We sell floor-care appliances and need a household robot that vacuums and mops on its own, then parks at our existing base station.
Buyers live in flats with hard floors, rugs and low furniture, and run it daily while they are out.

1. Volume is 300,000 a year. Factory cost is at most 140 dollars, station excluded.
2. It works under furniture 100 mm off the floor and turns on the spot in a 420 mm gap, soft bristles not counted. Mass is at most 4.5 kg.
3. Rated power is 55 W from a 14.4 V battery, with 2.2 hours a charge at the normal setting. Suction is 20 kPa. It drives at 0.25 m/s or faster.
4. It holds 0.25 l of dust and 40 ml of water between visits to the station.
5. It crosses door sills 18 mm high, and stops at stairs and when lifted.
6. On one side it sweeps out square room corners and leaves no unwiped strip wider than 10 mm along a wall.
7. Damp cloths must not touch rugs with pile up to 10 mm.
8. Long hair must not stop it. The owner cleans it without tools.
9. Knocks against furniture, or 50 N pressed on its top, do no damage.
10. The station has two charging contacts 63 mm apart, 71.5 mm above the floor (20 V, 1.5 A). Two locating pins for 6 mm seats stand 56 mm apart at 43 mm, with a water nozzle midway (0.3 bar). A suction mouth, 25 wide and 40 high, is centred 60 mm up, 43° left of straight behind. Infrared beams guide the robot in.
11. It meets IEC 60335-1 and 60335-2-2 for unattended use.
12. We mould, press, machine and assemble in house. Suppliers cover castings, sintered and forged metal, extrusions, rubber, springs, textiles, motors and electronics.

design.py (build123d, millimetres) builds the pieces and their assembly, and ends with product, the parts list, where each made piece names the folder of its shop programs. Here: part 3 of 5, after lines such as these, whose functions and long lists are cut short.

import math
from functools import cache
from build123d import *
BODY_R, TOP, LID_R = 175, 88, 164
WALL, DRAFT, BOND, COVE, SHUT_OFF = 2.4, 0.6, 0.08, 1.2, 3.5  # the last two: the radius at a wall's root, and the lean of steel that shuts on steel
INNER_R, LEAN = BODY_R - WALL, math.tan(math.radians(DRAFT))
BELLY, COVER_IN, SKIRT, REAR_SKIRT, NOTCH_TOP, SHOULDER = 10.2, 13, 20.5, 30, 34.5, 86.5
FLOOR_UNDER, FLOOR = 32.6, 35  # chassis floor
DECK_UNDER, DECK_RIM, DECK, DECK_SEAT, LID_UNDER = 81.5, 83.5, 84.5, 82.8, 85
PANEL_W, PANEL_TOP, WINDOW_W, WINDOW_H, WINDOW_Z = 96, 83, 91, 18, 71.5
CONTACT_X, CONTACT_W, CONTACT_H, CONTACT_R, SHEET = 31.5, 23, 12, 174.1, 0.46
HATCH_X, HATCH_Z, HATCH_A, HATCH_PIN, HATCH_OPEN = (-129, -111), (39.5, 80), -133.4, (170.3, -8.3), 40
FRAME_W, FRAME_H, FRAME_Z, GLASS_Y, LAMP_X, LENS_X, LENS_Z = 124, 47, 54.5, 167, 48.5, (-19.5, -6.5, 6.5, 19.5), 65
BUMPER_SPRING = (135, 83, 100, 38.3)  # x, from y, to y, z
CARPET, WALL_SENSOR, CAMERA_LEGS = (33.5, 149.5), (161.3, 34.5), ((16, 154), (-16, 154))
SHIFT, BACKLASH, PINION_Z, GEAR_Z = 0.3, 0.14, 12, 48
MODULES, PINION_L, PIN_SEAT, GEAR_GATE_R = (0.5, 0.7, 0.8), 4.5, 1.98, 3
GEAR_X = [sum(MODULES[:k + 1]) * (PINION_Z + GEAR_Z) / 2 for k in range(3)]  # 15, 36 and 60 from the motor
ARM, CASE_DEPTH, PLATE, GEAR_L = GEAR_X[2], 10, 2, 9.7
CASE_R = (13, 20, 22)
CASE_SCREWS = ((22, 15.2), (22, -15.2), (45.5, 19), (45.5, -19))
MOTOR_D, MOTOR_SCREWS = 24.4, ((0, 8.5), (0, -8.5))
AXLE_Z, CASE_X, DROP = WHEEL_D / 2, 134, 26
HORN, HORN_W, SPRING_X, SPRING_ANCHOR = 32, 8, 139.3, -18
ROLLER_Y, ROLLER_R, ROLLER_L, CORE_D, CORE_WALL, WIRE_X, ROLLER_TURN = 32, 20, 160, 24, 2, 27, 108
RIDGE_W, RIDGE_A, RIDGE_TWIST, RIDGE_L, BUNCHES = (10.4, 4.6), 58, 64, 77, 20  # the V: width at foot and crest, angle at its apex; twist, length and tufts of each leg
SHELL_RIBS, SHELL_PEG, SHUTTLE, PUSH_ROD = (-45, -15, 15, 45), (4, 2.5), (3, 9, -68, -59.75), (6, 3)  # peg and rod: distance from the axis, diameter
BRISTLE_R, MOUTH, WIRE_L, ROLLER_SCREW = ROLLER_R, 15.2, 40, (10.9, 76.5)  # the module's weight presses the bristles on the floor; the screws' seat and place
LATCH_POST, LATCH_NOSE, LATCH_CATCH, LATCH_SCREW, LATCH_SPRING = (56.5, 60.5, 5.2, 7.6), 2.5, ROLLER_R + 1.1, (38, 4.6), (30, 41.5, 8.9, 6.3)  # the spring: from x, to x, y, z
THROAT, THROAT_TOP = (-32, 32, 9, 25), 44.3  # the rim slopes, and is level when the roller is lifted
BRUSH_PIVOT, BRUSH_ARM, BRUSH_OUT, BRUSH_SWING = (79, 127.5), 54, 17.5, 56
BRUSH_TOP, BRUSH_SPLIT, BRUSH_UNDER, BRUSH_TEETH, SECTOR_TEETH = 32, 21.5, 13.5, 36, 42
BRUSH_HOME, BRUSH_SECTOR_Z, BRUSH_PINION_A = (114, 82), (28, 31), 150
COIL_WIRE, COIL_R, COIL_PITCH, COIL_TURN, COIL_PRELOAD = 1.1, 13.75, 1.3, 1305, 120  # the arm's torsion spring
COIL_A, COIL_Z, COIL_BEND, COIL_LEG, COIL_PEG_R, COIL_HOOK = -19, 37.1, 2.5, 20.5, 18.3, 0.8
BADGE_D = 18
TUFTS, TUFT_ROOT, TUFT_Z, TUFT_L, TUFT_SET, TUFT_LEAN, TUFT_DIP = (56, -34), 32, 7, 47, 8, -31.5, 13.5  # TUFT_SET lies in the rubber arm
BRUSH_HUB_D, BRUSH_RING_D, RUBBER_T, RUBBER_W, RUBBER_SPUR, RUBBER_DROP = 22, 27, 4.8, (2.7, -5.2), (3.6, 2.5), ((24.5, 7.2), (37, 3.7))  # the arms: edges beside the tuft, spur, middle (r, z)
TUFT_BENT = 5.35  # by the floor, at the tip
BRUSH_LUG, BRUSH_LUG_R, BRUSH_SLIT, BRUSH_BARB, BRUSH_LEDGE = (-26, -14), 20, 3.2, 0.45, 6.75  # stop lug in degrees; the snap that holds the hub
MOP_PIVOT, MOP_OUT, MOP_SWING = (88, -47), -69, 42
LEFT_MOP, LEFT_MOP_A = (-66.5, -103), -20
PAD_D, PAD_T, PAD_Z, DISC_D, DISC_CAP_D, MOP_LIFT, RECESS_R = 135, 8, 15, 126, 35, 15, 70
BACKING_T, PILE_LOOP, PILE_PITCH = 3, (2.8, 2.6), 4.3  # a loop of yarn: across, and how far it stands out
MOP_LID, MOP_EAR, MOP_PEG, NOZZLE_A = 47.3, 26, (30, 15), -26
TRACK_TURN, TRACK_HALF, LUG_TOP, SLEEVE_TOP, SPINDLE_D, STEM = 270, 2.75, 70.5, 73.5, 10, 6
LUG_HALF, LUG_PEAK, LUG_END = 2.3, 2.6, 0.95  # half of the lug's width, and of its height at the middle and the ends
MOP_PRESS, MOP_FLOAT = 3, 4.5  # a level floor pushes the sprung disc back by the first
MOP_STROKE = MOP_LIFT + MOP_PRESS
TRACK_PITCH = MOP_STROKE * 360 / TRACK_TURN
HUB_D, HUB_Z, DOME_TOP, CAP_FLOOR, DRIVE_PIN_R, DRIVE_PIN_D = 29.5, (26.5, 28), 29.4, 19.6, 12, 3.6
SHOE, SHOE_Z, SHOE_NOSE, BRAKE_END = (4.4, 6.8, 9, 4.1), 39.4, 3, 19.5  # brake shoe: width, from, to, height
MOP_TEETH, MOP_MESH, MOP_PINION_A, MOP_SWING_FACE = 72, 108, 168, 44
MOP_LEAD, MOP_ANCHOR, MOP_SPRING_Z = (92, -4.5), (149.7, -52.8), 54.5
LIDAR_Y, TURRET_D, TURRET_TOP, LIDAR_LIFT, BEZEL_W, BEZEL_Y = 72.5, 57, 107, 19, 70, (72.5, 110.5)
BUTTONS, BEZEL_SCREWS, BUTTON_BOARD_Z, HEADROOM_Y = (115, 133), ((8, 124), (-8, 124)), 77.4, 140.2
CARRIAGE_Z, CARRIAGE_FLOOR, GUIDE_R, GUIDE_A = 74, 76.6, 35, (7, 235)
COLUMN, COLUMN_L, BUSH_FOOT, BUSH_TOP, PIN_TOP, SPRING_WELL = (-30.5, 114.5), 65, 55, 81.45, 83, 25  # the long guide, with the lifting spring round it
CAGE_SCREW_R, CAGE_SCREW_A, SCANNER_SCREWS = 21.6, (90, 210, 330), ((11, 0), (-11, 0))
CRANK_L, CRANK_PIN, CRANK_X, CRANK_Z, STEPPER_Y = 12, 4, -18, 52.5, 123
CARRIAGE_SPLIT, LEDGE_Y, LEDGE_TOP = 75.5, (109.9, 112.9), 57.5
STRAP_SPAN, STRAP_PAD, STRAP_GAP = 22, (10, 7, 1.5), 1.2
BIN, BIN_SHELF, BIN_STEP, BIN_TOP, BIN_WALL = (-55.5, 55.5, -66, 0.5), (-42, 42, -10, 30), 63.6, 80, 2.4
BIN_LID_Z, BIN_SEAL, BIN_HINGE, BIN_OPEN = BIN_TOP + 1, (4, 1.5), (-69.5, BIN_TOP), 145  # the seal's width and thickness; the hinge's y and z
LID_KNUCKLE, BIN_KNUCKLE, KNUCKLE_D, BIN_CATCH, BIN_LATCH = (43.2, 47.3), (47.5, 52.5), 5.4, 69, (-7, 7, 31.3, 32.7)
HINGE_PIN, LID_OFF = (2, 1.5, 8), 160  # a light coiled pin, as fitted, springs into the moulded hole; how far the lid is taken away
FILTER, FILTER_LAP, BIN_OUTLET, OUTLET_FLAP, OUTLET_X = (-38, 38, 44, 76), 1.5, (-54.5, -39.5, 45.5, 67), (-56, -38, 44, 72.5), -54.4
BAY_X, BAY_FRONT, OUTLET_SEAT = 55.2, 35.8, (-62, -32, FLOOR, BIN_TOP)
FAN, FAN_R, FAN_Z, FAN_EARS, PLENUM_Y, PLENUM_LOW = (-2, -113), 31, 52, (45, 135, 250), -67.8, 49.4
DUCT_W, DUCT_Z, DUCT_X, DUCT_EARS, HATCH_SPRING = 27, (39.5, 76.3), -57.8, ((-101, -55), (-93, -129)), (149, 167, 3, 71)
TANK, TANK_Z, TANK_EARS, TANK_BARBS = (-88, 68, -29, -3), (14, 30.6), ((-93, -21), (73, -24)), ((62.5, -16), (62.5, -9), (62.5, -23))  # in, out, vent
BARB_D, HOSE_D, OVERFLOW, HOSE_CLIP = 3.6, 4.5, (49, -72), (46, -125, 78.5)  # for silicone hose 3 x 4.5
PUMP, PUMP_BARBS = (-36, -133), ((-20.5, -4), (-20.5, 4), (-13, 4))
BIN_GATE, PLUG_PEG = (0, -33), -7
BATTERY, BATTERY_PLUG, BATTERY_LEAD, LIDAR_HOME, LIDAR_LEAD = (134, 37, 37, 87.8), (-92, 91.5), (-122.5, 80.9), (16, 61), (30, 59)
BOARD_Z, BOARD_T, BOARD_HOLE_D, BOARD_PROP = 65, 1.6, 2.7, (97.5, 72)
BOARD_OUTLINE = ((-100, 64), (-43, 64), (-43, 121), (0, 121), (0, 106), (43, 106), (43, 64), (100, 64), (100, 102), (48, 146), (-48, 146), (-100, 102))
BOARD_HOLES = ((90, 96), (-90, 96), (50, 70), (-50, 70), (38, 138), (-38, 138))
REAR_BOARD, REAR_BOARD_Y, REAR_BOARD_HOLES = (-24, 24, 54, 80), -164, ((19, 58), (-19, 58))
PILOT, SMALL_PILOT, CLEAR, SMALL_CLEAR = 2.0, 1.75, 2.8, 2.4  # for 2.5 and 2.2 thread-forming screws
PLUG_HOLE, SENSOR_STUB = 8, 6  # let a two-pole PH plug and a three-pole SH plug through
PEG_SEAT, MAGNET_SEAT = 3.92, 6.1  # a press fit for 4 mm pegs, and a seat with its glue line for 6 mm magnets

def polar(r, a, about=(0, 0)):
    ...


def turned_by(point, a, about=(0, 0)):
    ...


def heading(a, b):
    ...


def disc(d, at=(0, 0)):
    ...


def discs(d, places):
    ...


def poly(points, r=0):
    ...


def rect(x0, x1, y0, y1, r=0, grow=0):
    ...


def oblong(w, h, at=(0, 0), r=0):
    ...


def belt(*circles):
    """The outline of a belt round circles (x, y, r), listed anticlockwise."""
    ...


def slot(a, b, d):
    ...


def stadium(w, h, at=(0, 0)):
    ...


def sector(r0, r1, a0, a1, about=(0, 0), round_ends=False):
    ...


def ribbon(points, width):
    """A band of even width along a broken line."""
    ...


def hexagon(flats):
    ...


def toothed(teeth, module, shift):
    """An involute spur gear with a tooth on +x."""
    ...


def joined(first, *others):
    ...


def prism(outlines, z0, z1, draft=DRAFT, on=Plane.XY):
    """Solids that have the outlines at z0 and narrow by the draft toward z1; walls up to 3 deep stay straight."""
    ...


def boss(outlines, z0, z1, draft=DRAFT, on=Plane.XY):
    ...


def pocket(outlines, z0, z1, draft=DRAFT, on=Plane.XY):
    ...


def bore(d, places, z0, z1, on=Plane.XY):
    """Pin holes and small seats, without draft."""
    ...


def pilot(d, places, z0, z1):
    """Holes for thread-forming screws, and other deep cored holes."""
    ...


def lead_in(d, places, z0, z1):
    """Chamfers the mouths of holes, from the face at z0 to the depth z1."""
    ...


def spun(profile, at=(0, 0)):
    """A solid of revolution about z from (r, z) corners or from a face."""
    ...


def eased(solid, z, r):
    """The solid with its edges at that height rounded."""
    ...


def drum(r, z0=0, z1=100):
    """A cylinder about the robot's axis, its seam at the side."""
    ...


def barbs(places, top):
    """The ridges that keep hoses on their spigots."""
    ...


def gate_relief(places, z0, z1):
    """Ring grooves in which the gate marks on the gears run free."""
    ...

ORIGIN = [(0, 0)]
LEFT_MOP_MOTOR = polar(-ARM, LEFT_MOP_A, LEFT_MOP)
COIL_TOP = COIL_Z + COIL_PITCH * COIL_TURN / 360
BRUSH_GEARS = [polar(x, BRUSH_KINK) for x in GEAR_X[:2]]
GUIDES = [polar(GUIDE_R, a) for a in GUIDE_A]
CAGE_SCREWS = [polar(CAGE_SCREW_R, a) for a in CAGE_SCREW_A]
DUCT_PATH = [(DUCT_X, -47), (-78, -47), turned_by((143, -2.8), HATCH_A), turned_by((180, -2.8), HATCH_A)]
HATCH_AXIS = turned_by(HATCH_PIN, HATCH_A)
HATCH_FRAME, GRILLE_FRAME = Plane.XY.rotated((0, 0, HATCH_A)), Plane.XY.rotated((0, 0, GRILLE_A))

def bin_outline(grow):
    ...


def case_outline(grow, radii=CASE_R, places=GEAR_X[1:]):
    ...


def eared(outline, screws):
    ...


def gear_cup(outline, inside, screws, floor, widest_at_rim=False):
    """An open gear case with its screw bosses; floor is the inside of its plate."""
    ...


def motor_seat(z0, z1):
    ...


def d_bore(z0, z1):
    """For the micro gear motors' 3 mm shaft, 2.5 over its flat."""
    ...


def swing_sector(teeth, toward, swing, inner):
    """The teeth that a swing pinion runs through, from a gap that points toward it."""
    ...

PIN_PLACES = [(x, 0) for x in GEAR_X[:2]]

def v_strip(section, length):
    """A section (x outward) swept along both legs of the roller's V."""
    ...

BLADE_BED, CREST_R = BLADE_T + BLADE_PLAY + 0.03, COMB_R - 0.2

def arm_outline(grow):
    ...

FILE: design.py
@cache
def make_brush_arm():
    under, toward = BRUSH_TOP - PLATE, 180 - BRUSH_OUT
    with BuildPart() as p:
        boss(arm_outline(0), BRUSH_SPLIT, BRUSH_TOP)
        chamfer(p.edges().group_by(Axis.Z)[-1], 0.8)
        boss(swing_sector(SECTOR_TEETH, toward, BRUSH_SWING, 13.5), *BRUSH_SECTOR_Z)
        pocket(arm_outline(-1.7), BRUSH_SPLIT, under)
        boss(disc(28.3), under + 0.5, FLOOR + 1.5)  # collar that runs in the floor
        boss(sector(13, BRUSH_LUG_R, *BRUSH_LUG), BRUSH_TOP, FLOOR)
        boss(disc(3.04, turned_by((COIL_PEG_R, COIL_WIRE / 2 + 1.5 - COIL_BEND), COIL_A)), FLOOR, COIL_Z + 2.5)  # the spring's leg pushes here
        pocket(disc(MOTOR_D + 0.5), FLOOR + 1.5, BRUSH_TOP)
        motor_seat(BRUSH_TOP, under)
        pocket(arm_outline(-0.9), BRUSH_SPLIT, BRUSH_SPLIT + 1)  # step for the weld
        boss(discs(5, [BRUSH_GEARS[1], (BRUSH_ARM, 0)]), under, under - 4.85)
        bore(2.05, [BRUSH_GEARS[0]], under, under + 1)
        gate_relief([BRUSH_GEARS[0]], under, under + 0.45)
        for at, end in ((BRUSH_GEARS[1], under + 0.2), ((BRUSH_ARM, 0), under + 1)):
            bore(PIN_SEAT, [at], under - 4.85, end)
        boss(disc(BADGE_D + 2, (BRUSH_ARM, 0)) - disc(BADGE_D + 0.2, (BRUSH_ARM, 0)), BRUSH_TOP, BRUSH_TOP + 0.4)
    return p.part


@cache
def make_brush_arm_base():
    floor, hub = BRUSH_UNDER + 1.65, (BRUSH_ARM, 0)
    with BuildPart() as p:
        boss(arm_outline(0), BRUSH_SPLIT, BRUSH_UNDER)
        chamfer(p.edges().group_by(Axis.Z)[0], 1)
        boss(arm_outline(-0.95), BRUSH_SPLIT, BRUSH_SPLIT + 0.9)
        pocket(arm_outline(-1.7), BRUSH_SPLIT + 0.9, floor)
        boss(disc(9.6), floor, BRUSH_UNDER + 6.5)
        pocket(disc(6.25), BRUSH_UNDER, BRUSH_UNDER + 5)
        boss(disc(5, BRUSH_GEARS[0]), floor, BRUSH_TOP - PLATE - CASE_DEPTH)
        bore(PIN_SEAT, [BRUSH_GEARS[0]], BRUSH_SPLIT, floor - 0.3)
        bore(2.05, [BRUSH_GEARS[1]], floor, BRUSH_UNDER + 0.7)
        gate_relief([BRUSH_GEARS[1]], floor, floor - 0.45)
        boss([disc(12, hub), disc(32, hub) - disc(29, hub)], BRUSH_UNDER, BELLY)  # bearing and hair guard
        bore(8.15, [hub], floor, BELLY)
    return p.part


@cache
def make_brush_gear():
    with BuildPart() as p:
        boss(toothed(BRUSH_TEETH, MODULES[2], -SHIFT), 15.7, 20.2, 0)
        pocket(disc(22.6) - disc(9), 20.2, 17.7)
        boss(disc(11), 15.7, 15.25)
        boss(disc(8), 15.25, BELLY - 0.2)
        boss(disc(STEM), BELLY - 0.2, BRUSH_LEDGE + 0.1, 0)
        r, z = STEM / 2, BRUSH_LEDGE + 0.1
        add(spun([(0, z), (r, z), (r + BRUSH_BARB, z - BRUSH_BARB), (r + BRUSH_BARB, z - 0.65), (r - 0.1, 5.3), (0, 5.3)]) & prism(oblong(3.2, 10), 5, 8, 0))
        pocket(oblong(10, BRUSH_SLIT), 5.3, 13.8)  # the two legs spring, and take the hub's blade between them
        bore(2.15, ORIGIN, 20.2, 14.85)
    return p.part


@cache
def make_brush_spring():
    wire, rise = COIL_WIRE / 2, COIL_TOP - COIL_Z
    with BuildPart() as p:
        boss(disc(2 * (COIL_R + wire)) - disc(2 * (COIL_R - wire)), -wire, rise + wire, 0)
        for side, a, z in ((-1, 0, 0), (1, COIL_TURN, rise)):
            centre, end = (COIL_R + COIL_BEND, 0), (COIL_R + COIL_BEND, side * COIL_BEND)
            leg = Wire([Edge.make_three_point_arc(polar(COIL_BEND, 180, centre), polar(COIL_BEND, side * 135, centre), end), Edge.make_line(end, (COIL_LEG, end[1]))])
            add(Solid.sweep(Face(Wire.make_circle(wire - 0.005, Plane(leg @ 0, z_dir=leg % 0))), leg).moved(on((0, 0), z, a)))
    return p.part


def tuft_frame(a):
    """z runs along a tuft, out and down to the floor."""
    way = (*polar(math.cos(math.radians(TUFT_DIP)), a + TUFT_LEAN), -math.sin(math.radians(TUFT_DIP)))
    return Plane((*polar(-TUFT_SET, a + TUFT_LEAN, polar(TUFT_ROOT, a)), TUFT_Z), x_dir=(*polar(1, a + TUFT_LEAN + 90), 0), z_dir=way)


def rubber_arm(a):
    """The plan of an arm: it leaves the ring along a curve, and ends in a sleeve with a spur behind the tuft."""
    (lead, trail), (spur, wide) = RUBBER_W, RUBBER_SPUR
    corners = [(-35, trail - 1), (-25, trail - 1), (-18, trail), (spur, trail), (spur, trail + wide), (0, trail + wide), (0, lead)]
    plan = Face(Wire([*Wire.make_polygon(corners, close=False).edges(), Edge.make_three_point_arc(corners[-1], (-20, lead - 1.2), corners[0])]))
    return plan.fillet_2d(1.1, plan.vertices().group_by(Axis.X)[-1]).moved(Location((*polar(TUFT_ROOT, a), 0), a + TUFT_LEAN))


def brush_inserts():
    return Compound([make_brush_hub(), *(make_tuft().moved(tuft_frame(a).location) for a in TUFTS)])


@cache
def make_brush_rubber():
    """A ring with two soft arms, moulded over the hub and the roots of both tufts."""
    middle = [(BRUSH_HUB_D / 2, RUBBER_DROP[0][1]), *RUBBER_DROP]
    with BuildPart() as p:
        boss(joined(disc(BRUSH_RING_D), *map(rubber_arm, TUFTS)), 0, BELLY, 0)
        add(spun([(r, z + s * RUBBER_T / 2) for s in (1, -1) for r, z in middle[::s]]), mode=Mode.INTERSECT)
        add(brush_inserts(), mode=Mode.SUBTRACT)
    return p.part


@cache
def make_brush_hub():
    top, middle = BELLY - 0.4, RUBBER_DROP[0][1]
    with BuildPart() as p:
        boss(disc(BRUSH_HUB_D), top, middle - RUBBER_T / 2, 0)
        boss([sector(10, BRUSH_HUB_D / 2 + 1, a, a + 35) for a in range(0, 360, 60)], middle - 0.7, middle + 0.7)  # keys for the rubber
        pocket(disc(BRUSH_HUB_D - 3.6) - disc(10), top, 7)
        bore(8, ORIGIN, 4, BRUSH_LEDGE)
        pocket(disc(16.1) - disc(13.3), 4, 5.5)  # groove for the cap's weld
        pocket(disc(STEM + 0.2) - oblong(10, BRUSH_SLIT - 0.8), top, BRUSH_LEDGE, 0)
    return p.part


@cache
def make_brush_cap():
    r, z = BRUSH_HUB_D / 2, RUBBER_DROP[0][1] - RUBBER_T / 2
    with BuildPart() as p:
        with BuildSketch(Plane.XZ):
            with BuildLine():
                RadiusArc((0, 2), (r, z - 0.7), -30)
                Polyline((r, z - 0.7), (r, z), (0, z), (0, 2))
            make_face()
        revolve(axis=Axis.Z)
        boss(disc(16) - disc(13.4), z, 5.5)
    return p.part


def make_cover_disc(d):
    with BuildPart() as p:
        boss(disc(d), 0, SHEET)
    return p.part


@cache
def make_brush_badge():
    return make_cover_disc(BADGE_D)


# ---- Mops, lifted; the gearbox's x runs from the motor to the spindle
NOZZLE = polar(ARM, NOZZLE_A)
MOP_FLOOR, MOP_PIN_FLOOR = MOP_LID - CASE_DEPTH, 0.8


@cache
def make_mop_base():
    under, spindle = MOP_FLOOR - PLATE, (ARM, 0)
    with BuildPart() as p:
        gear_cup(case_outline(0), case_outline(-1.7), CASE_SCREWS, MOP_FLOOR, True)
        boss([disc(16), oblong(2, 24, (GEAR_X[1] + 5, 0))], under, FLOOR)  # thrust face and skid
        boss(disc(10), FLOOR, FLOOR_UNDER + 0.1)
        pocket(disc(6), MOP_FLOOR, FLOOR - 0.5)
        boss(disc(20, spindle), under, REAR_SKIRT + 0.6)
        boss(disc(12.8, spindle), MOP_FLOOR, MOP_LID - 5.4)
        # channels for the two brake shoes and their springs
        for s in (1, -1):
            boss(rect(ARM - 4, ARM + 4, s * 4.5, s * (CASE_R[2] - 1.2)), MOP_FLOOR, MOP_LID - 5.9)
            pocket(rect(ARM - SHOE[0] / 2 - 0.2, ARM + SHOE[0] / 2 + 0.2, s * (SHOE[1] - 0.5), s * BRAKE_END), MOP_LID - 5.4, MOP_FLOOR)
        pocket(oblong(SHOE_NOSE + 0.4, 2 * SHOE[1], spindle), MOP_LID - 5.4, MOP_FLOOR)
        bore(15.9, [spindle], REAR_SKIRT + 0.6, REAR_SKIRT + 4.6)
        lead_in(15.9, [spindle], REAR_SKIRT + 0.6, REAR_SKIRT + 1)
        bore(SPINDLE_D + 0.25, [spindle], REAR_SKIRT, MOP_LID)
        bore(PIN_SEAT, PIN_PLACES, MOP_FLOOR, under + MOP_PIN_FLOOR)
        boss(slot(NOZZLE, polar(CASE_R[2] + 1.8, heading(spindle, NOZZLE), spindle), 5.4), MOP_LID - 2, MOP_LID)
        boss(disc(4.2, NOZZLE), MOP_LID - 2, FLOOR_UNDER)
        boss(disc(BARB_D, NOZZLE), MOP_LID, MOP_LID + 5)
        barbs([NOZZLE], MOP_LID + 5)
        pilot(2, [NOZZLE], FLOOR_UNDER, MOP_LID)
        pilot(1.8, [NOZZLE], MOP_LID + 5, MOP_LID)
    return p.part


@cache
def make_brake_shoe():
    """Bears on the spindle, which stands at the origin; its spring slips over the tail."""
    width, shoulder, back, height = SHOE
    with BuildPart() as p:
        boss(joined(rect(-width / 2, width / 2, shoulder, back), rect(-SHOE_NOSE / 2, SHOE_NOSE / 2, 3, back)) - disc(SPINDLE_D), -height / 2, height / 2, 0)
        lead_in(SPINDLE_D, ORIGIN, height / 2, height / 2 - 0.8)
        boss(disc(2.4), -back, -back - 6, 0, Plane.XZ)
    return p.part


def mop_lid(swings):
    top, spindle = MOP_LID + PLATE, (ARM, 0)
    with BuildPart() as p:
        boss(joined(eared(case_outline(0), CASE_SCREWS), disc(28.6)), MOP_LID, top)
        if swings:
            boss(swing_sector(MOP_TEETH, MOP_MESH - MOP_OUT, MOP_SWING, 12), MOP_LID, MOP_LID + 3)
            boss(disc(3.6, MOP_PEG), top, MOP_SPRING_Z + 3.5)
        else:
            boss(slot((-10, 0), (-MOP_EAR, 0), 8), MOP_LID, top)
            bore(CLEAR, [(-MOP_EAR, 0)], MOP_LID, top)
        boss(disc(28.6), top, DECK_UNDER - 0.2)  # tube round the motor, whose end runs in the deck
        boss(discs(4.6, PIN_PLACES), top, top + 2)
        pocket(disc(MOTOR_D + 1.2), DECK_UNDER - 0.2, top)
        pocket(rect(-16, -11, -3.5, 3.5), DECK_UNDER, DECK_UNDER - 9)  # way out for the leads
        motor_seat(MOP_LID, top)
        add(spun([(0, top), (13.5, top), (13.4, 53.3), (11.8, 53.3), (11.5, 78.3), (5.4, 78.3), (5.3, 81), (0, 81)], spindle))
        # both bearings are pressed into their seats, the lower one against a shoulder
        add(spun([(0, MOP_LID), (12.1, MOP_LID), (11.48, MOP_LID + 0.8), (11.48, 51.5), (9.9, 51.5), (9.6, 76), (4.2, 76), (3.48, 76.7), (3.48, 79.7), (0, 79.7)], spindle), mode=Mode.SUBTRACT)
        bore(SMALL_CLEAR, CASE_SCREWS, MOP_LID, top)
        bore(2.05, PIN_PLACES, MOP_LID, top + MOP_PIN_FLOOR + 0.1)
        lead_in(2.05, PIN_PLACES, MOP_LID, MOP_LID + 0.4)
        gate_relief(PIN_PLACES, MOP_LID, MOP_LID + 0.5)
    return p.part


@cache
def make_right_mop_lid():
    return mop_lid(True)


@cache
def make_left_mop_lid():
    return mop_lid(False)


def above_track(lift, before, beyond):
    """All that lies above the lug's helical path, raised by lift, from so many degrees before its low end to beyond its high end."""
    start = LUG_TOP + lift - (TRACK_TURN + before) * TRACK_PITCH / 360
    rails = [Edge.make_helix(TRACK_PITCH, (TRACK_TURN + before + beyond) * TRACK_PITCH / 360, r, (0, 0, start)).rotate(Axis.Z, -TRACK_TURN - before) for r in (4, 10)]
    return Solid.extrude(Face.make_surface_from_curves(*rails), (0, 0, 25))


@cache
def make_left_sleeve():
    with BuildPart() as p:
        boss(toothed(GEAR_Z, MODULES[2], -SHIFT), MOP_LID - 5.3, MOP_LID - 0.6, 0)
        pocket(disc(32) - disc(17), MOP_LID - 5.3, MOP_LID - 2.6)
        add(spun([(0, MOP_LID - 0.6), (9.3, MOP_LID - 0.6), (9.1, MOP_LID + 0.2), (8.52, MOP_LID + 0.2), (8.52, 50.2), (8.42, 50.6), (8.15, SLEEVE_TOP), (0, SLEEVE_TOP)]))
        pocket(disc(SPINDLE_D + 1.1), SLEEVE_TOP, MOP_LID - 5.3, 0.8)
        add(above_track(-TRACK_HALF, 2, 2), mode=Mode.SUBTRACT)
        for a, side, z in ((-TRACK_TURN, -1, LUG_TOP - MOP_STROKE), (0, 1, LUG_TOP)):  # flat end walls for the lug
            pocket(rect(4, 10, -side * 0.6, side * (LUG_HALF + 0.02)).rotate(Axis.Z, a), z - TRACK_HALF - 0.2, SLEEVE_TOP + 1, -0.8)
    return p.part


@cache
def make_left_sleeve_cap():
    with BuildPart() as p:
        add((prism(disc(16.3), SLEEVE_TOP, 52) - prism(disc(SPINDLE_D + 0.9), 52, SLEEVE_TOP)) & above_track(TRACK_HALF, 12, 0))
        boss(disc(16.3), SLEEVE_TOP, SLEEVE_TOP + 1.8)
        boss(disc(4.2), SLEEVE_TOP + 1.8, 76.3)
        boss(disc(3.02), 76.3, 79.3)
    return p.part


@cache
def make_right_sleeve():
    with BuildPart() as p:
        add(make_left_sleeve().mirror(Plane.XZ))
    return p.part


@cache
def make_right_sleeve_cap():
    with BuildPart() as p:
        add(make_left_sleeve_cap().mirror(Plane.XZ))
    return p.part


STEM_FOOT, STEM_TOP, KEEPER_TOP, SPINDLE_TOP = 31, 41.4, 43.85, 73.2
SPINDLE_GATE = (0, 4.4, 65)


@cache
def make_spindle():
    with BuildPart() as p:
        boss(disc(SPINDLE_D), STEM_FOOT, SPINDLE_TOP, 0)
        chamfer(p.edges().group_by(Axis.Z)[0], 0.5)
        lug = [(LUG_HALF, -LUG_END), (LUG_HALF, LUG_END), (0, LUG_PEAK)]
        add(prism(poly([(s * y, LUG_TOP + s * z) for s in (1, -1) for y, z in lug]), 4, 9, 0, Plane.YZ) & drum(8.2))
        pocket(hexagon(STEM + 0.3), STEM_FOOT, KEEPER_TOP)
        pocket(hexagon(STEM + 1.1), STEM_FOOT, STEM_FOOT + 0.7, 30)
        bore(MAGNET_SEAT, ORIGIN, KEEPER_TOP, KEEPER_TOP + 5)
        pocket(disc(6), SPINDLE_TOP, KEEPER_TOP + 6.6)
        pocket(rect(-3, 3, SPINDLE_GATE[1], SPINDLE_D), SPINDLE_GATE[2] - 1.5, SPINDLE_GATE[2] + 1.5)  # a flat that sinks the gate mark
    return p.part


DRIVE_PINS = [polar(DRIVE_PIN_R, 120 * k) for k in range(3)]


@cache
def make_mop_hub():
    """Its stem goes into the spindle; the disc slides up and down on its flange, driven by three pins."""
    with BuildPart() as p:
        boss(disc(HUB_D), *HUB_Z)
        boss(disc(SPINDLE_D), HUB_Z[1], STEM_FOOT)
        boss(hexagon(STEM), STEM_FOOT, STEM_TOP)
        pocket([slot(at, (2 * at[0], 2 * at[1]), DRIVE_PIN_D + 0.3) for at in DRIVE_PINS], *HUB_Z)
        bore(7, ORIGIN, HUB_Z[0], DOME_TOP)  # seat of the spring
        bore(2.35, ORIGIN, STEM_TOP, STEM_FOOT + 3.3)
    return p.part


@cache
def make_mop_disc():
    z, r = PAD_Z + PAD_T, DISC_D / 2
    with BuildPart() as p:
        dome = [(HUB_D / 2 + 2.4, z + 2), (HUB_D / 2 + 1.9, DOME_TOP), (SPINDLE_D / 2 + 0.2, DOME_TOP), (SPINDLE_D / 2 + 0.2, HUB_Z[1]), (HUB_D / 2 + 0.2, HUB_Z[1]), (HUB_D / 2 + 0.26, z)]
        add(spun([(r, z), (r, z + 2.6), (r - 0.5, z + 3), (r - 3.5, z + 3), (r - 4, z + 2.4), (42, z + 3.2), (32, z + 3.2), (31.8, z + 5.4), (30.2, z + 5.4), (30, z + 2), *dome]))
        boss(discs(DRIVE_PIN_D, DRIVE_PINS), HUB_Z[1], CAP_FLOOR + 0.8)
        windows = [sector(33, 41.5, 60 * k + a, 60 * k + b) for k in range(6) for a, b in ((-16, 16), (23, 37))]
        pocket([w.fillet_2d(1.2, w.vertices()) for w in windows], z + 3.6, z - 0.5)
        pocket([sector(r - 2.7, r - 1.4, 7.5 * k, 7.5 * k + 5) for k in range(48)], z + 3, z + 1.2)
        pocket(disc(DISC_CAP_D + 0.1) - disc(DISC_CAP_D - 3.3), z, z + 0.5)  # groove for the cap's weld
        bore(2.5, [polar(27, 60 * k) for k in range(6)], z + 2, z)  # let the water through to the pad
    return p.part


@cache
def make_disc_cap():
    with BuildPart() as p:
        boss(disc(DISC_CAP_D), PAD_Z + PAD_T + 0.5, PAD_Z + 3)
        fillet(p.edges().group_by(Axis.Z)[0], 1)
        add(eased(prism(disc(DISC_CAP_D - 3.2), PAD_Z + PAD_T + 0.5, CAP_FLOOR), CAP_FLOOR, 0.8), mode=Mode.SUBTRACT)
        boss(disc(9.8) - disc(7.2), CAP_FLOOR, HUB_Z[0] - MOP_FLOAT)  # holds the spring and stops the hub
    return p.part


@cache
def make_mop_pad():
    """The backing of loop cloth, onto which the pile is sewn."""
    with BuildPart() as p:
        boss(disc(DISC_D) - disc(DISC_CAP_D + 0.5), PAD_T - BACKING_T, PAD_T, 0)
    return p.part

# ---- Lidar turret, raised
@cache
def make_carriage():
    bush, (near, far) = (COLUMN[0], COLUMN[1] - LIDAR_Y), (y - LIDAR_Y for y in LEDGE_Y)
    arm = [bush, (bush[0], 33), (-17, 20)]
    with BuildPart() as p:
        plate = joined(disc(TURRET_D), *(slot(at, (at[0] * 0.7, at[1] * 0.7), 7) for at in GUIDES), ribbon(arm, 7))
        for face in (CARRIAGE_Z, CARRIAGE_FLOOR):
            boss(plate, CARRIAGE_SPLIT, face, 1)
        boss(disc(TURRET_D), CARRIAGE_SPLIT, TOP - 0.5, 1)
        boss([*discs(6.8, GUIDES), disc(8.8, bush), ribbon(arm, 2.2)], CARRIAGE_SPLIT, BUSH_TOP, 1)
        boss(disc(8.8, bush), CARRIAGE_SPLIT, BUSH_FOOT)
        # the crank's pin pushes this ledge down against the spring
        boss(rect(bush[0] + 2, CRANK_X - CRANK_PIN / 2 - 0.5, near, far), CARRIAGE_SPLIT, BUSH_FOOT)
        boss(rect(bush[0] + 4, CRANK_X + CRANK_L + 2, near, far), LEDGE_TOP, BUSH_FOOT)
        pocket(disc(TURRET_D - 6.4), TOP - 0.5, CARRIAGE_FLOOR)
        for end, seat in ((BUSH_FOOT, BUSH_FOOT + 4), (BUSH_TOP, BUSH_TOP - 4)):
            pilot(6.01, [bush], end, seat)
            pilot(4.9, [bush], seat, CARRIAGE_SPLIT)
        pilot(3.6, GUIDES, DECK_UNDER, CARRIAGE_Z)  # loose: they only keep it from turning
        pocket([*discs(CLEAR, CAGE_SCREWS), *discs(2.2, SCANNER_SCREWS), oblong(11, 5.5, (0, -13), 1)], CARRIAGE_Z, CARRIAGE_FLOOR)
        bore(5.4, [*CAGE_SCREWS, *SCANNER_SCREWS], CARRIAGE_Z, CARRIAGE_Z + 1)
    return p.part


def cage_wells():
    """Above the screw bosses the wall stays even, for the scanner to see through."""
    return Compound([prism(disc(8.7, at), TURRET_TOP, CARRIAGE_FLOOR + 10.5, SHUT_OFF) & prism(disc(47.3), TURRET_TOP, CARRIAGE_FLOOR) for at in CAGE_SCREWS])


@cache
def make_cage():
    brim, roof = TURRET_TOP - 5.5, TURRET_TOP - 2.3
    with BuildPart() as p:
        boss(disc(TURRET_D), brim, TURRET_TOP)
        chamfer(p.edges().group_by(Axis.Z)[-1], 0.5)
        pocket(disc(TURRET_D - 3.6) - disc(50), brim, roof)
        pocket(disc(TURRET_D - 2.8), TURRET_TOP, TURRET_TOP - SHEET)
        boss(disc(50), brim, CARRIAGE_FLOOR)
        boss(sector(24, 27, 258, 282), roof, TOP - 0.4)  # rear pillar
        add(prism(disc(46.8), CARRIAGE_FLOOR, roof) - prism(discs(5.4, CAGE_SCREWS), CARRIAGE_FLOOR - 1, roof + 1, -DRAFT), mode=Mode.SUBTRACT)
        pilot(PILOT, CAGE_SCREWS, CARRIAGE_FLOOR, CARRIAGE_FLOOR + 9)
        add(cage_wells(), mode=Mode.SUBTRACT)
    return p.part


@cache
def make_turret_cap():
    return make_cover_disc(TURRET_D - 3)


@cache
def make_crank():
    with BuildPart() as p:
        boss(belt((0, 0, 4), (CRANK_L, 0, 3)), 0, 3)
        boss(disc(7), 0, -4)
        boss(disc(CRANK_PIN, (CRANK_L, 0)), 3, 6)
        d_bore(-4, 3)
    return p.part


@cache
def make_strap():
    ends = [(s * STRAP_SPAN / 2, 0) for s in (1, -1)]
    with BuildPart() as p:
        boss(slot(*ends, 7), 0, 2.4)
        bore(CLEAR, ends, 0, 2.4)
    return p.part


@cache
def make_strap_pad():
    return soft_block(*STRAP_PAD)


# ---- Bin, air and water
def bin_body(inset):
    return prism(bin_outline(-inset), BIN_TOP, FLOOR + inset) - prism(rect(-60, 60, BIN[3] - 0.5 - inset, 40), FLOOR - 1, BIN_STEP + inset)


@cache
def make_bin():
    with BuildPart() as p:
        add(bin_body(0))
        boss(rect(*OUTLET_SEAT), BIN[0], BIN[0] + 1, 0, Plane.YZ)  # upright seat for the duct's gasket
        for edge, plane in ((BIN[0], Plane.XZ), (BIN[2], Plane.YZ)):  # bevels lead it past the gaskets
            pocket(poly([(edge, FLOOR), (edge + 2.2, FLOOR), (edge, FLOOR + 3)]), -80, 80, 0, plane)
        add(eased(bin_body(BIN_WALL), FLOOR + BIN_WALL, COVE), mode=Mode.SUBTRACT)
        pocket(rect(*THROAT, 2, -2), BIN_STEP, BIN_STEP + BIN_WALL)
        pocket(rect(*FILTER, 2), -BIN[2] + 1, -BIN[2] - 4, 0, Plane.XZ)
        boss([rect(s * (FILTER[1] - 2), s * FILTER[1], BIN[2] + 10.6, BIN[2] + 15.6) for s in (1, -1)], FLOOR + BIN_WALL, FILTER[2] + 12)  # stops for the filter
        pocket(rect(*BIN_OUTLET, 2), BIN[0] - 1, BIN[0] + 4, 0, Plane.YZ)
        pocket(rect(*OUTLET_FLAP, 2, 0.4), BIN[0] - 1, OUTLET_X, 0, Plane.YZ)
        # catch and hinge knuckles for the lid
        boss(rect(BIN_LATCH[0] - 2, BIN_LATCH[1] + 2, BIN_SHELF[3] - 1, BIN_SHELF[3] + 1), BIN_TOP, BIN_CATCH)
        for s in (1, -1):
            boss(joined(disc(KNUCKLE_D, BIN_HINGE), rect(BIN_HINGE[0], BIN[2] + 1, BIN_TOP - KNUCKLE_D / 2, BIN_TOP)), s * BIN_KNUCKLE[0], s * BIN_KNUCKLE[1], 0, Plane.YZ)
            bore(HINGE_PIN[0], [BIN_HINGE], s * BIN_KNUCKLE[0], s * BIN_KNUCKLE[1], Plane.YZ)
    return p.part


def latch_slit(front):
    """The mould reaches through here to the top of the latch's hook."""
    return rect(BIN_LATCH[0] + 1.1, BIN_LATCH[1] - 1.1, BIN_SHELF[3] - 0.6, front)


def latch_blade():
    return prism(latch_slit(BIN_LATCH[3] - 0.3), BIN_LID_Z, BIN_CATCH - 0.05, SHUT_OFF)


@cache
def make_bin_lid():
    low, top, (y, z), face = BIN_LID_Z, BIN_LID_Z + BIN_WALL, BIN_HINGE, BIN_LATCH[2]
    knuckle = joined(disc(KNUCKLE_D, BIN_HINGE), oblong(KNUCKLE_D, 2, (y, z + 1)), rect(y - 5, BIN[2] + 1, low, top))  # its heel ends the lid's swing
    with BuildPart() as p:
        boss(joined(bin_outline(0), rect(*BIN_LATCH[:2], 0, BIN_LATCH[3])), low, top)
        boss(bin_outline(-BIN_SEAL[0] - 0.3) - bin_outline(-BIN_SEAL[0] - 1.8), low, low - 3)
        boss([rect(s * 33.6, s * 35.2, -52, 22) for s in (1, -1)], low, low - 7)
        boss(stadium(60, 2, (0, -25)), top, LID_UNDER - 0.2)  # grip, between two wells for the fingers
        boss(oblong(28, 33.4, (0, -25), 5), low, low - 8)
        pocket([oblong(24, 13, (0, -25 + s * 8.2), 3) for s in (1, -1)], top, low - 6)
        for s in (1, -1):
            boss(knuckle, s * LID_KNUCKLE[0], s * LID_KNUCKLE[1], 0, Plane.YZ)
            bore(HINGE_PIN[0] + 0.3, [BIN_HINGE], s * LID_KNUCKLE[0], s * LID_KNUCKLE[1], Plane.YZ)
        # latch: a finger pulls its lower end forward
        boss(rect(*BIN_LATCH), low, BIN_STEP + 0.5)
        add(prism(poly([(face + 0.3, low), (face, low), (face - (low - BIN_CATCH) * LEAN, BIN_CATCH - 0.3), (face + 0.3, BIN_CATCH - 0.3)]), *BIN_LATCH[:2], 0, Plane.YZ) & latch_blade())
        boss(poly([(face + 0.3, BIN_CATCH - 0.05), (face - 1, BIN_CATCH - 0.05), (face - 1, BIN_CATCH - 0.6), (face + 0.3, BIN_CATCH - 3)]), BIN_LATCH[0] + 2, BIN_LATCH[1] - 2, 0, Plane.YZ)
        pocket(latch_slit(face), top, low)
    return p.part


@cache
def make_bin_seal():
    with BuildPart() as p:
        boss(bin_outline(0) - bin_outline(-BIN_SEAL[0]), 0, BIN_SEAL[1])
    return p.part


FLAP, FLAP_T = (THROAT[0] - 1, THROAT[1] + 1, THROAT[2], THROAT[3] + 1.2), 0.5


@cache
def make_bin_flap():
    with BuildPart() as p:
        boss(rect(*FLAP, 1.5), 0, FLAP_T)
    return p.part


@cache
def make_outlet_flap():
    with BuildPart() as p:
        boss(rect(*OUTLET_FLAP, 2), 0, FLAP_T)
    return p.part


FLAP_PLATE = (OUTLET_FLAP[0] + 0.2, OUTLET_FLAP[1] - 0.2, OUTLET_FLAP[2] + 0.2, BIN_OUTLET[3] - 0.5)


@cache
def make_flap_plate():
    """Backs the outlet flap, so that the robot's own suction can't draw it through its window."""
    with BuildPart() as p:
        boss(rect(*FLAP_PLATE, 2), 0, SHEET)
    return p.part


def plenum_mouth(inset=0):
    return prism(rect(FILTER[0] + FILTER_LAP + inset, FILTER[1] - FILTER_LAP - inset, PLENUM_Y - 5.5, PLENUM_Y + 3), FLOOR, FILTER[3] - FILTER_LAP, SHUT_OFF)


def plenum_body(inset):
    low = joined(disc(54 - 2 * inset, FAN), rect(-17 + inset, 13 - inset, FAN[1], PLENUM_Y - 4))
    high = rect(FILTER[0] - 4 + inset, FILTER[1] + 4 - inset, PLENUM_Y - 12 + inset, PLENUM_Y - inset, 1.8)
    return eased(prism(high, FLOOR, BIN_TOP - inset), BIN_TOP - inset, 1) + eased(prism(low, FLOOR, PLENUM_LOW - inset), PLENUM_LOW - inset, 1)


@cache
def make_plenum():
    with BuildPart() as p:
        add(plenum_body(0))
        add(plenum_body(2), mode=Mode.SUBTRACT)
        add(plenum_mouth(), mode=Mode.SUBTRACT)
        bore(30, [FAN], PLENUM_LOW, PLENUM_LOW - 2)
    return p.part


GASKET_T = 3.5
FILTER_GASKET, DUCT_GASKET, INLET_GASKET = (84, 40, 73, 29), (28, 39, 20, 31), (73, 26, 66, 18)
FAN_SEAT, BATTERY_PAD, MUFFLER = (50, 30), (30, 30, 1.5), (31, 42, 8)


def foam_frame(w, h, hole_w, hole_h):
    with BuildPart() as p:
        boss(oblong(w, h, r=3) - oblong(hole_w, hole_h, r=2), 0, GASKET_T)
    return p.part


def soft_block(w, h, t):
    with BuildPart() as p:
        boss(oblong(w, h, r=2), 0, t, 0)
    return p.part


@cache
def make_filter_gasket():
    return foam_frame(*FILTER_GASKET)


@cache
def make_duct_gasket():
    return foam_frame(*DUCT_GASKET)


@cache
def make_inlet_gasket():
    return foam_frame(*INLET_GASKET)


@cache
def make_battery_pad():
    return soft_block(*BATTERY_PAD)


@cache
def make_muffler():
    return soft_block(*MUFFLER)


@cache
def make_fan_seat():
    with BuildPart() as p:
        boss(disc(FAN_SEAT[0]) - disc(FAN_SEAT[1]), 0, GASKET_T)
    return p.part


def duct_plan(width):
    y = HATCH_PIN[1]
    tail_room = poly([(170, -20), (180, -20), (180, y), (172.4, y - 0.6), (171, y - 2.2), (170, y - 2.2)])
    return (ribbon(DUCT_PATH, width) & disc(2 * INNER_R - 0.4)) - tail_room.rotate(Axis.Z, HATCH_A)


def duct_room():
    return ribbon([(DUCT_X - 2, DUCT_PATH[0][1]), *DUCT_PATH[1:-1], turned_by((168, -2.8), HATCH_A)], DUCT_W - 4)


def duct_mouths():
    """Notches in both end walls."""
    ends = [oblong(10, DUCT_W - 4.6, (DUCT_X - 1, DUCT_PATH[0][1])), oblong(12, DUCT_W - 4.6, (170, -2.8)).rotate(Axis.Z, HATCH_A)]
    return [prism(end, DUCT_Z[1], DUCT_Z[0] + 2, SHUT_OFF) for end in ends]


def duct_top():
    ears = [slot(at, (at[0] + (10 if at[1] > -100 else -8), at[1] + (-4 if at[1] > -100 else 8)), 7.6) for at in DUCT_EARS]
    return joined(duct_plan(DUCT_W), *ears)


def duct_bridge(grow):
    """Room for the left mop's gearbox under the duct."""
    across = Plane((*LEFT_MOP_MOTOR, 0), x_dir=(*polar(1, LEFT_MOP_A + 90), 0), z_dir=(*polar(1, LEFT_MOP_A), 0))
    return prism(poly([(-31 - grow * 1.3, 30), (31 + grow * 1.3, 30), (22 + grow * 0.8, 52 + grow), (-22 - grow * 0.8, 52 + grow)]), 0, ARM, 0, across)


@cache
def make_dust_duct():
    with BuildPart() as p:
        boss(duct_plan(DUCT_W), DUCT_Z[1], DUCT_Z[0])
        boss(duct_top(), DUCT_Z[1], DUCT_Z[1] - 2)
        add(eased(prism(duct_room(), DUCT_Z[1], DUCT_Z[0] + 2), DUCT_Z[0] + 2, 1) - duct_bridge(2), mode=Mode.SUBTRACT)
        add([duct_bridge(0), *duct_mouths()], mode=Mode.SUBTRACT)
        boss(rect(171, 174, 8.75, 9.75).rotate(Axis.Z, HATCH_A) & disc(2 * BODY_R - 4.04), DUCT_Z[1], DUCT_Z[1] - 3)  # the hatch shuts on it
        bore(CLEAR, DUCT_EARS, DUCT_Z[1], DUCT_Z[1] - 2)
        bore(2.2, [HATCH_AXIS], DUCT_Z[0], DUCT_Z[0] + 2)
    return p.part


@cache
def make_duct_lid():
    with BuildPart() as p:
        boss(duct_top(), DUCT_Z[1], DUCT_Z[1] + 1.8)
        boss(disc(3, (HATCH_SPRING[0] - 1.5, HATCH_SPRING[2])), DUCT_Z[1], HATCH_SPRING[3] - 3, on=HATCH_FRAME)
        pocket([*discs(CLEAR, DUCT_EARS), disc(2.2, HATCH_AXIS)], DUCT_Z[1], DUCT_Z[1] + 1.8)
    return p.part


@cache
def make_tank():
    with BuildPart() as p:
        boss(rect(*TANK, 4), TANK_Z[1], TANK_Z[0])
        pocket(rect(*TANK, 2, -2), TANK_Z[1], TANK_Z[0] + 2)
    return p.part


@cache
def make_tank_lid():
    with BuildPart() as p:
        boss(joined(rect(*TANK, 4), *(slot(at, (at[0] * 0.9, at[1]), 7) for at in TANK_EARS)), TANK_Z[1], FLOOR_UNDER)
        boss(rect(*TANK, 1.9, -2.1) - rect(*TANK, 0.8, -3.2), TANK_Z[1], TANK_Z[1] - 1.5)
        boss(discs(BARB_D, TANK_BARBS), FLOOR_UNDER, FLOOR + 6)
        barbs(TANK_BARBS, FLOOR + 6)
        boss(disc(4.3, TANK_BARBS[1]), TANK_Z[1], TANK_Z[0] + 3)  # dip tube
        pilot(1.8, TANK_BARBS, FLOOR + 6, TANK_Z[1])
        pilot(2, [TANK_BARBS[1]], TANK_Z[0] + 3, TANK_Z[1])
        bore(CLEAR, TANK_EARS, TANK_Z[1], FLOOR_UNDER)
    return p.part


BUTTON_BOARD, BUTTON_PLUG, REAR_PLUG_Z, CONTACT_WIRE = (-14, 14, 106, 143), (9, 137), 62, (21, WINDOW_Z + 5.8)


def bare_board(outline, holes, d):
    with BuildPart() as p:
        boss(outline, 0, BOARD_T)
        bore(d, holes, 0, BOARD_T)
    return p.part


@cache
def make_main_board():
    return bare_board(poly(BOARD_OUTLINE), BOARD_HOLES, BOARD_HOLE_D)


@cache
def make_button_board():
    return bare_board(rect(*BUTTON_BOARD), BEZEL_SCREWS, SMALL_CLEAR)


@cache
def make_rear_board():
    return bare_board(rect(*REAR_BOARD), REAR_BOARD_HOLES, SMALL_CLEAR)


MOP_PEG_AT = turned_by(MOP_PEG, MOP_OUT, MOP_PIVOT)
SPRINGS = {  # wire, outside, coils, free length, fitted length, ends
    "wheel": (0.9, 7, 42, 50, ARM - SPRING_ANCHOR - 4.1, "hooks"),
    "mop": (0.6, 7.4, 31, 26.5, math.dist(MOP_PEG_AT, MOP_ANCHOR) - 3.75, "hooks"),
    "hatch": (0.3, 4, 22, 13, HATCH_SPRING[1] - HATCH_SPRING[0], "hooks"),
    "bumper": (0.5, 6.5, 9, 23, BUMPER_SPRING[2] - BUMPER_SPRING[1], "closed"),
    "float": (0.45, 6.5, 5, 13.6, DOME_TOP - CAP_FLOOR, "closed"),
    "brake": (0.5, 3.6, 7, 13.5, BRAKE_END - SHOE[2], "closed"),
    "latch": (0.35, 3.6, 8, 16, LATCH_SPRING[1] - LATCH_SPRING[0], "closed"),
    "blade": (0.4, 4.4, 9, 19, SHELL_RIBS[0] - 0.75 - SHUTTLE[3], "closed"),
    "turret": (0.45, 7, 14, 52, BUSH_FOOT - SPRING_WELL, "closed"),
}


def make_spring(name):
    wire, outside, _, _, length, _ = SPRINGS[name]
    return make_ring(outside, outside - 2 * wire, length)


# ---- Bought parts
def make_ring(outside, inside, length):
    with BuildPart() as p:
        boss(disc(outside) - disc(inside), 0, length, 0)
    return p.part


def make_pin(d, length):
    with BuildPart() as p:
        boss(disc(d), 0, length, 0)
        chamfer(p.edges().filter_by(GeomType.CIRCLE), min(0.2, d / 6))
    return p.part


def make_screw(d, length, head, high, pointed=True):
    """Pan head with a cross recess, bearing on z = 0."""
    tip = [(d / 2, 0.8 * d - length), (0.1 * d, -length)] if pointed else [(d / 2, 0.2 - length), (d / 2 - 0.2, -length)]
    with BuildPart() as p:
        add(spun([(0, high), (0.33 * head, high), (head / 2, 0.55 * high), (head / 2, 0), (d / 2, 0), *tip, (0, -length)]))
        pocket(joined(oblong(0.55 * head, 0.13 * head), oblong(0.13 * head, 0.55 * head)), high, 0.4 * high)
    return p.part


def make_motor(length):
    """A 24.4 can, its front on z = 0 and its terminals behind."""
    with BuildPart() as p:
        boss(disc(MOTOR_D), 0, -length, 0)
        chamfer(p.edges().filter_by(GeomType.CIRCLE), 0.6)
        boss(disc(6), 0, 1.2)
        boss([oblong(2, 0.5, (0, s * 3.5)) for s in (1, -1)], -length, -length - 2.5)
        bore(2.06, ORIGIN, 1.2, -10)
        bore(2, MOTOR_SCREWS, 0, -3)
    return p.part


def make_motor_shaft():
    with BuildPart() as p:
        boss(disc(2), -9.9, 8, 0)
        pocket(rect(-2, 2, 0.7, 2), PLATE + 0.4, 8, 0)
    return p.part


GEAR_MOTOR_MICRO_W = 12  # width
GEAR_MOTOR_MICRO_H = 10  # thickness over the flats
GEAR_MOTOR_MICRO_GEARS = 9  # gearbox length
GEAR_MOTOR_MICRO_CAN = 15  # motor length behind the gearbox
GEAR_MOTOR_MICRO_BACK = 27  # length behind the front, terminals or encoder included
GEAR_MOTOR_MICRO_SHAFT = 3  # shaft diameter
GEAR_MOTOR_MICRO_FLAT = 2.5  # shaft over its flat
GEAR_MOTOR_MICRO_SHAFT_L = 10  # shaft length from the front
GEAR_MOTOR_MICRO_BOSS = 4  # boss round the shaft, diameter
GEAR_MOTOR_MICRO_BOSS_H = 0.8  # boss height
GEAR_MOTOR_MICRO_APART = 9  # the two M1.6 threads, centre to centre
GEAR_MOTOR_MICRO_ENCODER = 0  # width of the encoder's board, 0 without


def make_gear_motor_micro_motor():
    end = -GEAR_MOTOR_MICRO_GEARS - GEAR_MOTOR_MICRO_CAN
    top = Align.CENTER, Align.CENTER, Align.MAX
    with BuildPart() as motor:
        Box(GEAR_MOTOR_MICRO_W, GEAR_MOTOR_MICRO_H, 1.5, align=top)  # front plate
        with Locations((0, 0, -GEAR_MOTOR_MICRO_GEARS + 1)):
            Box(GEAR_MOTOR_MICRO_W, GEAR_MOTOR_MICRO_H, 1, align=top)
        with Locations((GEAR_MOTOR_MICRO_W / 2 - 1.1, 1.1 - GEAR_MOTOR_MICRO_H / 2, -0.5), (1.1 - GEAR_MOTOR_MICRO_W / 2, GEAR_MOTOR_MICRO_H / 2 - 1.1, -0.5)):
            Cylinder(1, GEAR_MOTOR_MICRO_GEARS - 1, align=top)  # posts between the plates
        with Locations((-1.8, -1.8, 0.8 - GEAR_MOTOR_MICRO_GEARS)):
            Cylinder(2.9, 3.2, align=(Align.CENTER, Align.CENTER, Align.MIN))  # a middle gear
        Cylinder(GEAR_MOTOR_MICRO_BOSS / 2, GEAR_MOTOR_MICRO_BOSS_H, align=(Align.CENTER, Align.CENTER, Align.MIN))
        Cylinder(GEAR_MOTOR_MICRO_SHAFT / 2 + 0.03, 4, mode=Mode.SUBTRACT)
        with Locations((-GEAR_MOTOR_MICRO_APART / 2, 0, 0), (GEAR_MOTOR_MICRO_APART / 2, 0, 0)):
            Cylinder(0.8, 4, mode=Mode.SUBTRACT)
        with BuildSketch(Plane.XY.offset(-GEAR_MOTOR_MICRO_GEARS)):
            Circle(GEAR_MOTOR_MICRO_W / 2)
            Rectangle(GEAR_MOTOR_MICRO_W + 1, GEAR_MOTOR_MICRO_H, mode=Mode.INTERSECT)
        extrude(amount=-GEAR_MOTOR_MICRO_CAN)
        with Locations((0, 0, end)):
            Cylinder(2.5, 1, align=top)  # rear bearing
        with Locations((-4, 0, end), (4, 0, end)):
            Box(0.4, 1.8, 3, align=top)  # terminals
        if GEAR_MOTOR_MICRO_ENCODER:
            with Locations((0, 0, end - 2)):
                Box(GEAR_MOTOR_MICRO_ENCODER, GEAR_MOTOR_MICRO_H, 1, align=top)
                Cylinder(0.5, 4, align=top)
            with Locations((0, 0, -GEAR_MOTOR_MICRO_BACK)):
                Cylinder(3.8, 3, align=(Align.CENTER, Align.CENTER, Align.MIN))  # magnet on the motor's rear shaft
    return motor.part


def make_gear_motor_micro_shaft():
    with BuildPart() as shaft:
        with Locations((0, 0, -4.5)):
            Cylinder(GEAR_MOTOR_MICRO_SHAFT / 2, GEAR_MOTOR_MICRO_SHAFT_L + 4.5, align=(Align.CENTER, Align.CENTER, Align.MIN))
        with Locations((0, GEAR_MOTOR_MICRO_FLAT - GEAR_MOTOR_MICRO_SHAFT / 2, GEAR_MOTOR_MICRO_BOSS_H + 0.2)):
            Box(GEAR_MOTOR_MICRO_SHAFT, GEAR_MOTOR_MICRO_SHAFT, GEAR_MOTOR_MICRO_SHAFT_L, align=(Align.CENTER, Align.MIN, Align.MIN), mode=Mode.SUBTRACT)
        with BuildSketch(Plane.XY.offset(-4.5)):
            Circle(3.3)
            with PolarLocations(3.5, 22):
                Rectangle(0.9, 0.5)  # teeth of the last gear
        extrude(amount=2.8)
    return shaft.part


def make_stepper():
    """A 15 mm can behind a 12 x 10 gearbox."""
    with BuildPart() as p:
        boss(oblong(12, 10), 0, -9, 0)
        boss(disc(15), -9, -20, 0)
        boss(disc(4), 0, 0.8)
        bore(3.06, ORIGIN, 0.8, -4.6)
    return p.part


def make_stepper_shaft():
    with BuildPart() as p:
        boss(disc(3), -4.5, 10, 0)
        pocket(rect(-2, 2, 1, 2), 1, 10, 0)
    return p.part


def make_blower():
    with BuildPart() as p:
        boss(joined(disc(2 * FAN_R), rect(0, 38, -FAN_R, -11)), 0, 20, 0)
        boss([slot(polar(FAN_R - 2, a), polar(FAN_R + 5, a), 7) for a in FAN_EARS], 0, 2.4)
        boss(disc(44), 20, 27, 0)
        pocket(joined(disc(2 * FAN_R - 4), rect(0, 39, 2 - FAN_R, -13)), 2, 18, 0)
        bore(26, ORIGIN, 0, 2)
        bore(4.06, ORIGIN, 18, 25)
        bore(CLEAR, [polar(FAN_R + 5, a) for a in FAN_EARS], 0, 2.4)
    return p.part


def make_impeller():
    with BuildPart() as p:
        boss(disc(48), 11, 12.5)
        boss([ribbon([polar(10, a), polar(17, a + 28), polar(23, a + 48)], 1) for a in range(0, 360, 40)], 11, 3, 0)
        boss(disc(4), 12.5, 24.9, 0)
    return p.part


def make_scanner_base():
    with BuildPart() as p:
        boss(disc(36), 0, 12.4, 0)
        bore(2, SCANNER_SCREWS, 0, 4)
        bore(8.06, ORIGIN, 12.4, 4)
    return p.part


def make_scanner_head():
    with BuildPart() as p:
        boss(disc(35), 12.7, 26.4, 0)
        boss(disc(8), 4.1, 12.7, 0)
        bore(7, [(s * 5, 18.5) for s in (1, -1)], -20, -14, Plane.XZ)
    return p.part


def make_camera():
    with BuildPart() as p:
        boss(rect(-35, 35, 151, 158), FLOOR + 2, 73, 0)
        boss(rect(-50, 50, 151, 157), 42, 65, 0)
        boss(discs(6, CAMERA_LEGS), FLOOR, FLOOR + 2)
        boss(discs(10, [(x, LENS_Z) for x in LENS_X]), -158, -162, 0, Plane.XZ)
        bore(6, [(x, LENS_Z) for x in LENS_X], -162, -161, Plane.XZ)
        boss([oblong(4, 19, (s * (LAMP_X - 0.5), FRAME_Z - 1)) for s in (1, -1)], -157, -158.5, 0, Plane.XZ)
        bore(2.5, CAMERA_LEGS, FLOOR, FLOOR + 5)
    return p.part


def make_floor_sensor(body, nose, lenses=()):
    """Stands between cover and floor, its nose in the cover's window."""
    with BuildPart() as p:
        boss(body, COVER_IN, FLOOR_UNDER, 0)
        boss(nose, COVER_IN, BELLY + 0.6)
        boss(disc(SENSOR_STUB), FLOOR_UNDER, FLOOR)
        for x in lenses:
            bore(3, [(x, 0)], BELLY, BELLY + 1.2)
    return p.part


def make_flag_sensor():
    with BuildPart() as p:
        boss(oblong(5, 9, r=0.5), 0, 3.4, 0)
        boss(disc(4), 0, -2)
    return p.part


def make_slot_sensor():
    with BuildPart() as p:
        boss(oblong(11, 6), 0, 10.5, 0)
        pocket(oblong(3.2, 7), 10.5, 3, 0)
        boss(disc(4), 0, -2.2)
    return p.part


def make_wall_sensor():
    with BuildPart() as p:
        boss(rect(-3.5, 3.5, -4, 12, 1), 0, 38, 0)
        bore(5, [(7, z) for z in (14, 30)], 3.5, 2.5, Plane.YZ)
        bore(2.5, ORIGIN, 0, 5)
    return p.part


def make_speaker():
    with BuildPart() as p:
        add(spun([(0, -1.2), (12, -0.4), (12, 0), (14, 0), (14, -1.6), (11.5, -1.6), (8, -3), (8, -5), (0, -5)]))
    return p.part


def make_battery():
    with BuildPart() as p:
        boss(oblong(BATTERY[1], BATTERY[2], r=6), -BATTERY[0] / 2, BATTERY[0] / 2, 0, Plane.YZ)
    return p.part


def make_battery_plug():
    with BuildPart() as p:
        boss(oblong(13, 13, (-5.5, 0), 1), 0, -9, 0)
        boss(oblong(11, 11.6, (6.5, 0), 1), -0.7, -8.3, 0)
        boss(oblong(12, 4, (3, 0)), -8.3, -10.5, 0)  # latch
        boss(disc(4, (PLUG_PEG, 0)), 0, 2.2)  # mounting peg
    return p.part


def make_pump():
    with BuildPart() as p:
        boss(disc(15.5, (0, 6)) & oblong(16, 12, (0, 6)), -9, 8, 0, Plane.YZ)
        boss(rect(-24, -9, -7.5, 7.5, 1.5), 0, 15, 0)
        boss(discs(BARB_D, PUMP_BARBS), 15, 20, 0)
    return p.part


def make_filter():
    with BuildPart() as p:
        boss(rect(*FILTER, 2, 0.04) - rect(*FILTER, 1, -2), -BIN[2] - 0.5, -BIN[2] - 10.5, 0, Plane.XZ)
        boss(ribbon([(x, BIN[2] + 4 + 5.5 * (k % 2)) for k, x in enumerate(range(FILTER[0] + 1, FILTER[1], 2))], 0.25) & rect(FILTER[0] + 1, FILTER[1] - 1, BIN[2] + 1, BIN[2] + 10), FILTER[2] + 1, FILTER[3] - 1, 0)
        boss(rect(-1, 1, BIN[2] + 0.5, BIN[2] + 10), FILTER[2] + 1, FILTER[3] - 1, 0)  # a bar to pull it by
    return p.part


def make_refill_valve():
    with BuildPart() as p:
        add(spun([(1.5, 1), (4.5, 1), (4.5, 0), (3.6, 0), (3.6, -5), (BARB_D / 2, -6), (BARB_D / 2, -10), (1, -10), (1, -5), (1.5, -4)]))
    return p.part


def make_bristle_row():
    """A V of nylon tufts on the ridge's crest, with gaps where the guard's wires cross."""
    places = [s * (k + 0.5) * RIDGE_L / BUNCHES for k in range(BUNCHES) for s in (1, -1)]
    bunch = prism(hexagon(3), 0, BRISTLE_R - CREST_R - 0.3, -4).moved(Pos(CREST_R + 0.15, 0, 0) * Rot(0, 90, 0) * Rot(0, 0, 30))
    with BuildPart() as p:
        add(v_strip(rect(CREST_R, CREST_R + 0.3, -1.9, 1.9), RIDGE_L))
        add([bunch.moved(on((0, 0), z, RIDGE_A + RIDGE_TWIST * abs(z) / RIDGE_L)) for z in places if abs(abs(z) - WIRE_X) > 2.6])
    return p.part


def make_pile():
    """Chenille yarn sewn on in rings: a rounded cushion, with loops that stand out below and round the rim."""
    (across, long), inner, outer, back = PILE_LOOP, DISC_CAP_D / 2 + 0.25, PAD_D / 2 - PILE_LOOP[1], PAD_T - BACKING_T
    bend = PAD_T - long - 1.5
    section = poly([(inner, long), (outer, long), (outer, PAD_T), (DISC_D / 2, PAD_T), (DISC_D / 2, back), (inner, back)])
    section = section.fillet_2d(bend, [section.vertices().sort_by_distance((outer, long, 0))[0]])
    rings = [(inner + 2 + k * (outer - bend - inner - 3) / 10, long, 0) for k in range(11)]
    rings += [(*polar(bend, a - 90, (outer - bend, long + bend)), a) for a in (42, 88)]
    loop = prism(poly(polar(across / 2, 72 * k) for k in range(5)), 1, 0.25 - long, 6)
    with BuildPart() as p:
        add(spun(section))
        loops = []
        for n, (r, z, lean) in enumerate(rings):
            count = round(2 * math.pi * r / PILE_PITCH)
            for k in range(count):
                tousle = 137.5 * (k + 7 * n)  # no two neighbours lean alike
                loops.append(loop.moved(Rot(0, 0, 360 * (k + n / 2) / count) * Pos(r, 0, z) * Rot(0, -lean, 0) * Rot(0, 0, tousle) * Rot(0, 15, 0)))
        add(loops)
    return p.part


def make_tuft():
    with BuildPart() as p:
        boss(oblong(3, 2.4, r=1), 0, 9, 0)
        sections = ((3, 0, 9), (5.5, TUFT_BENT * 0.3, 28), (8, TUFT_BENT, TUFT_L))
        add(Solid.make_loft([oblong(w, 2.4, (0, bent), 1).moved(Pos(0, 0, z)).outer_wire() for w, bent, z in sections]))
    return p.part


# ---- Places
def nearest(angle, pitch, wanted):
    return wanted + (angle - wanted + pitch / 2) % pitch - pitch / 2


def on(at, z, angle=0):
    return Location((*at[:2], z), angle)


def under(at, z):
    return Pos(*at[:2], z) * Rot(180, 0, 0)


def toward(at, way, x_dir=(0, 0, 1)):
    return Plane(at, x_dir=x_dir, z_dir=way).location


X, Y, Z = (1, 0, 0), (0, 1, 0), (0, 0, 1)
SIDES = (("right", 1), ("left", -1))
HERE, FLIP = Location(), Rot(180, 0, 0)
WHEEL_BOX = [toward((s * CASE_X, ARM, AXLE_Z), (s, 0, 0), (0, -1, 0)) for _, s in SIDES]
MOP_BOX = [on(MOP_PIVOT, 0, MOP_OUT), on(LEFT_MOP_MOTOR, 0, LEFT_MOP_A)]
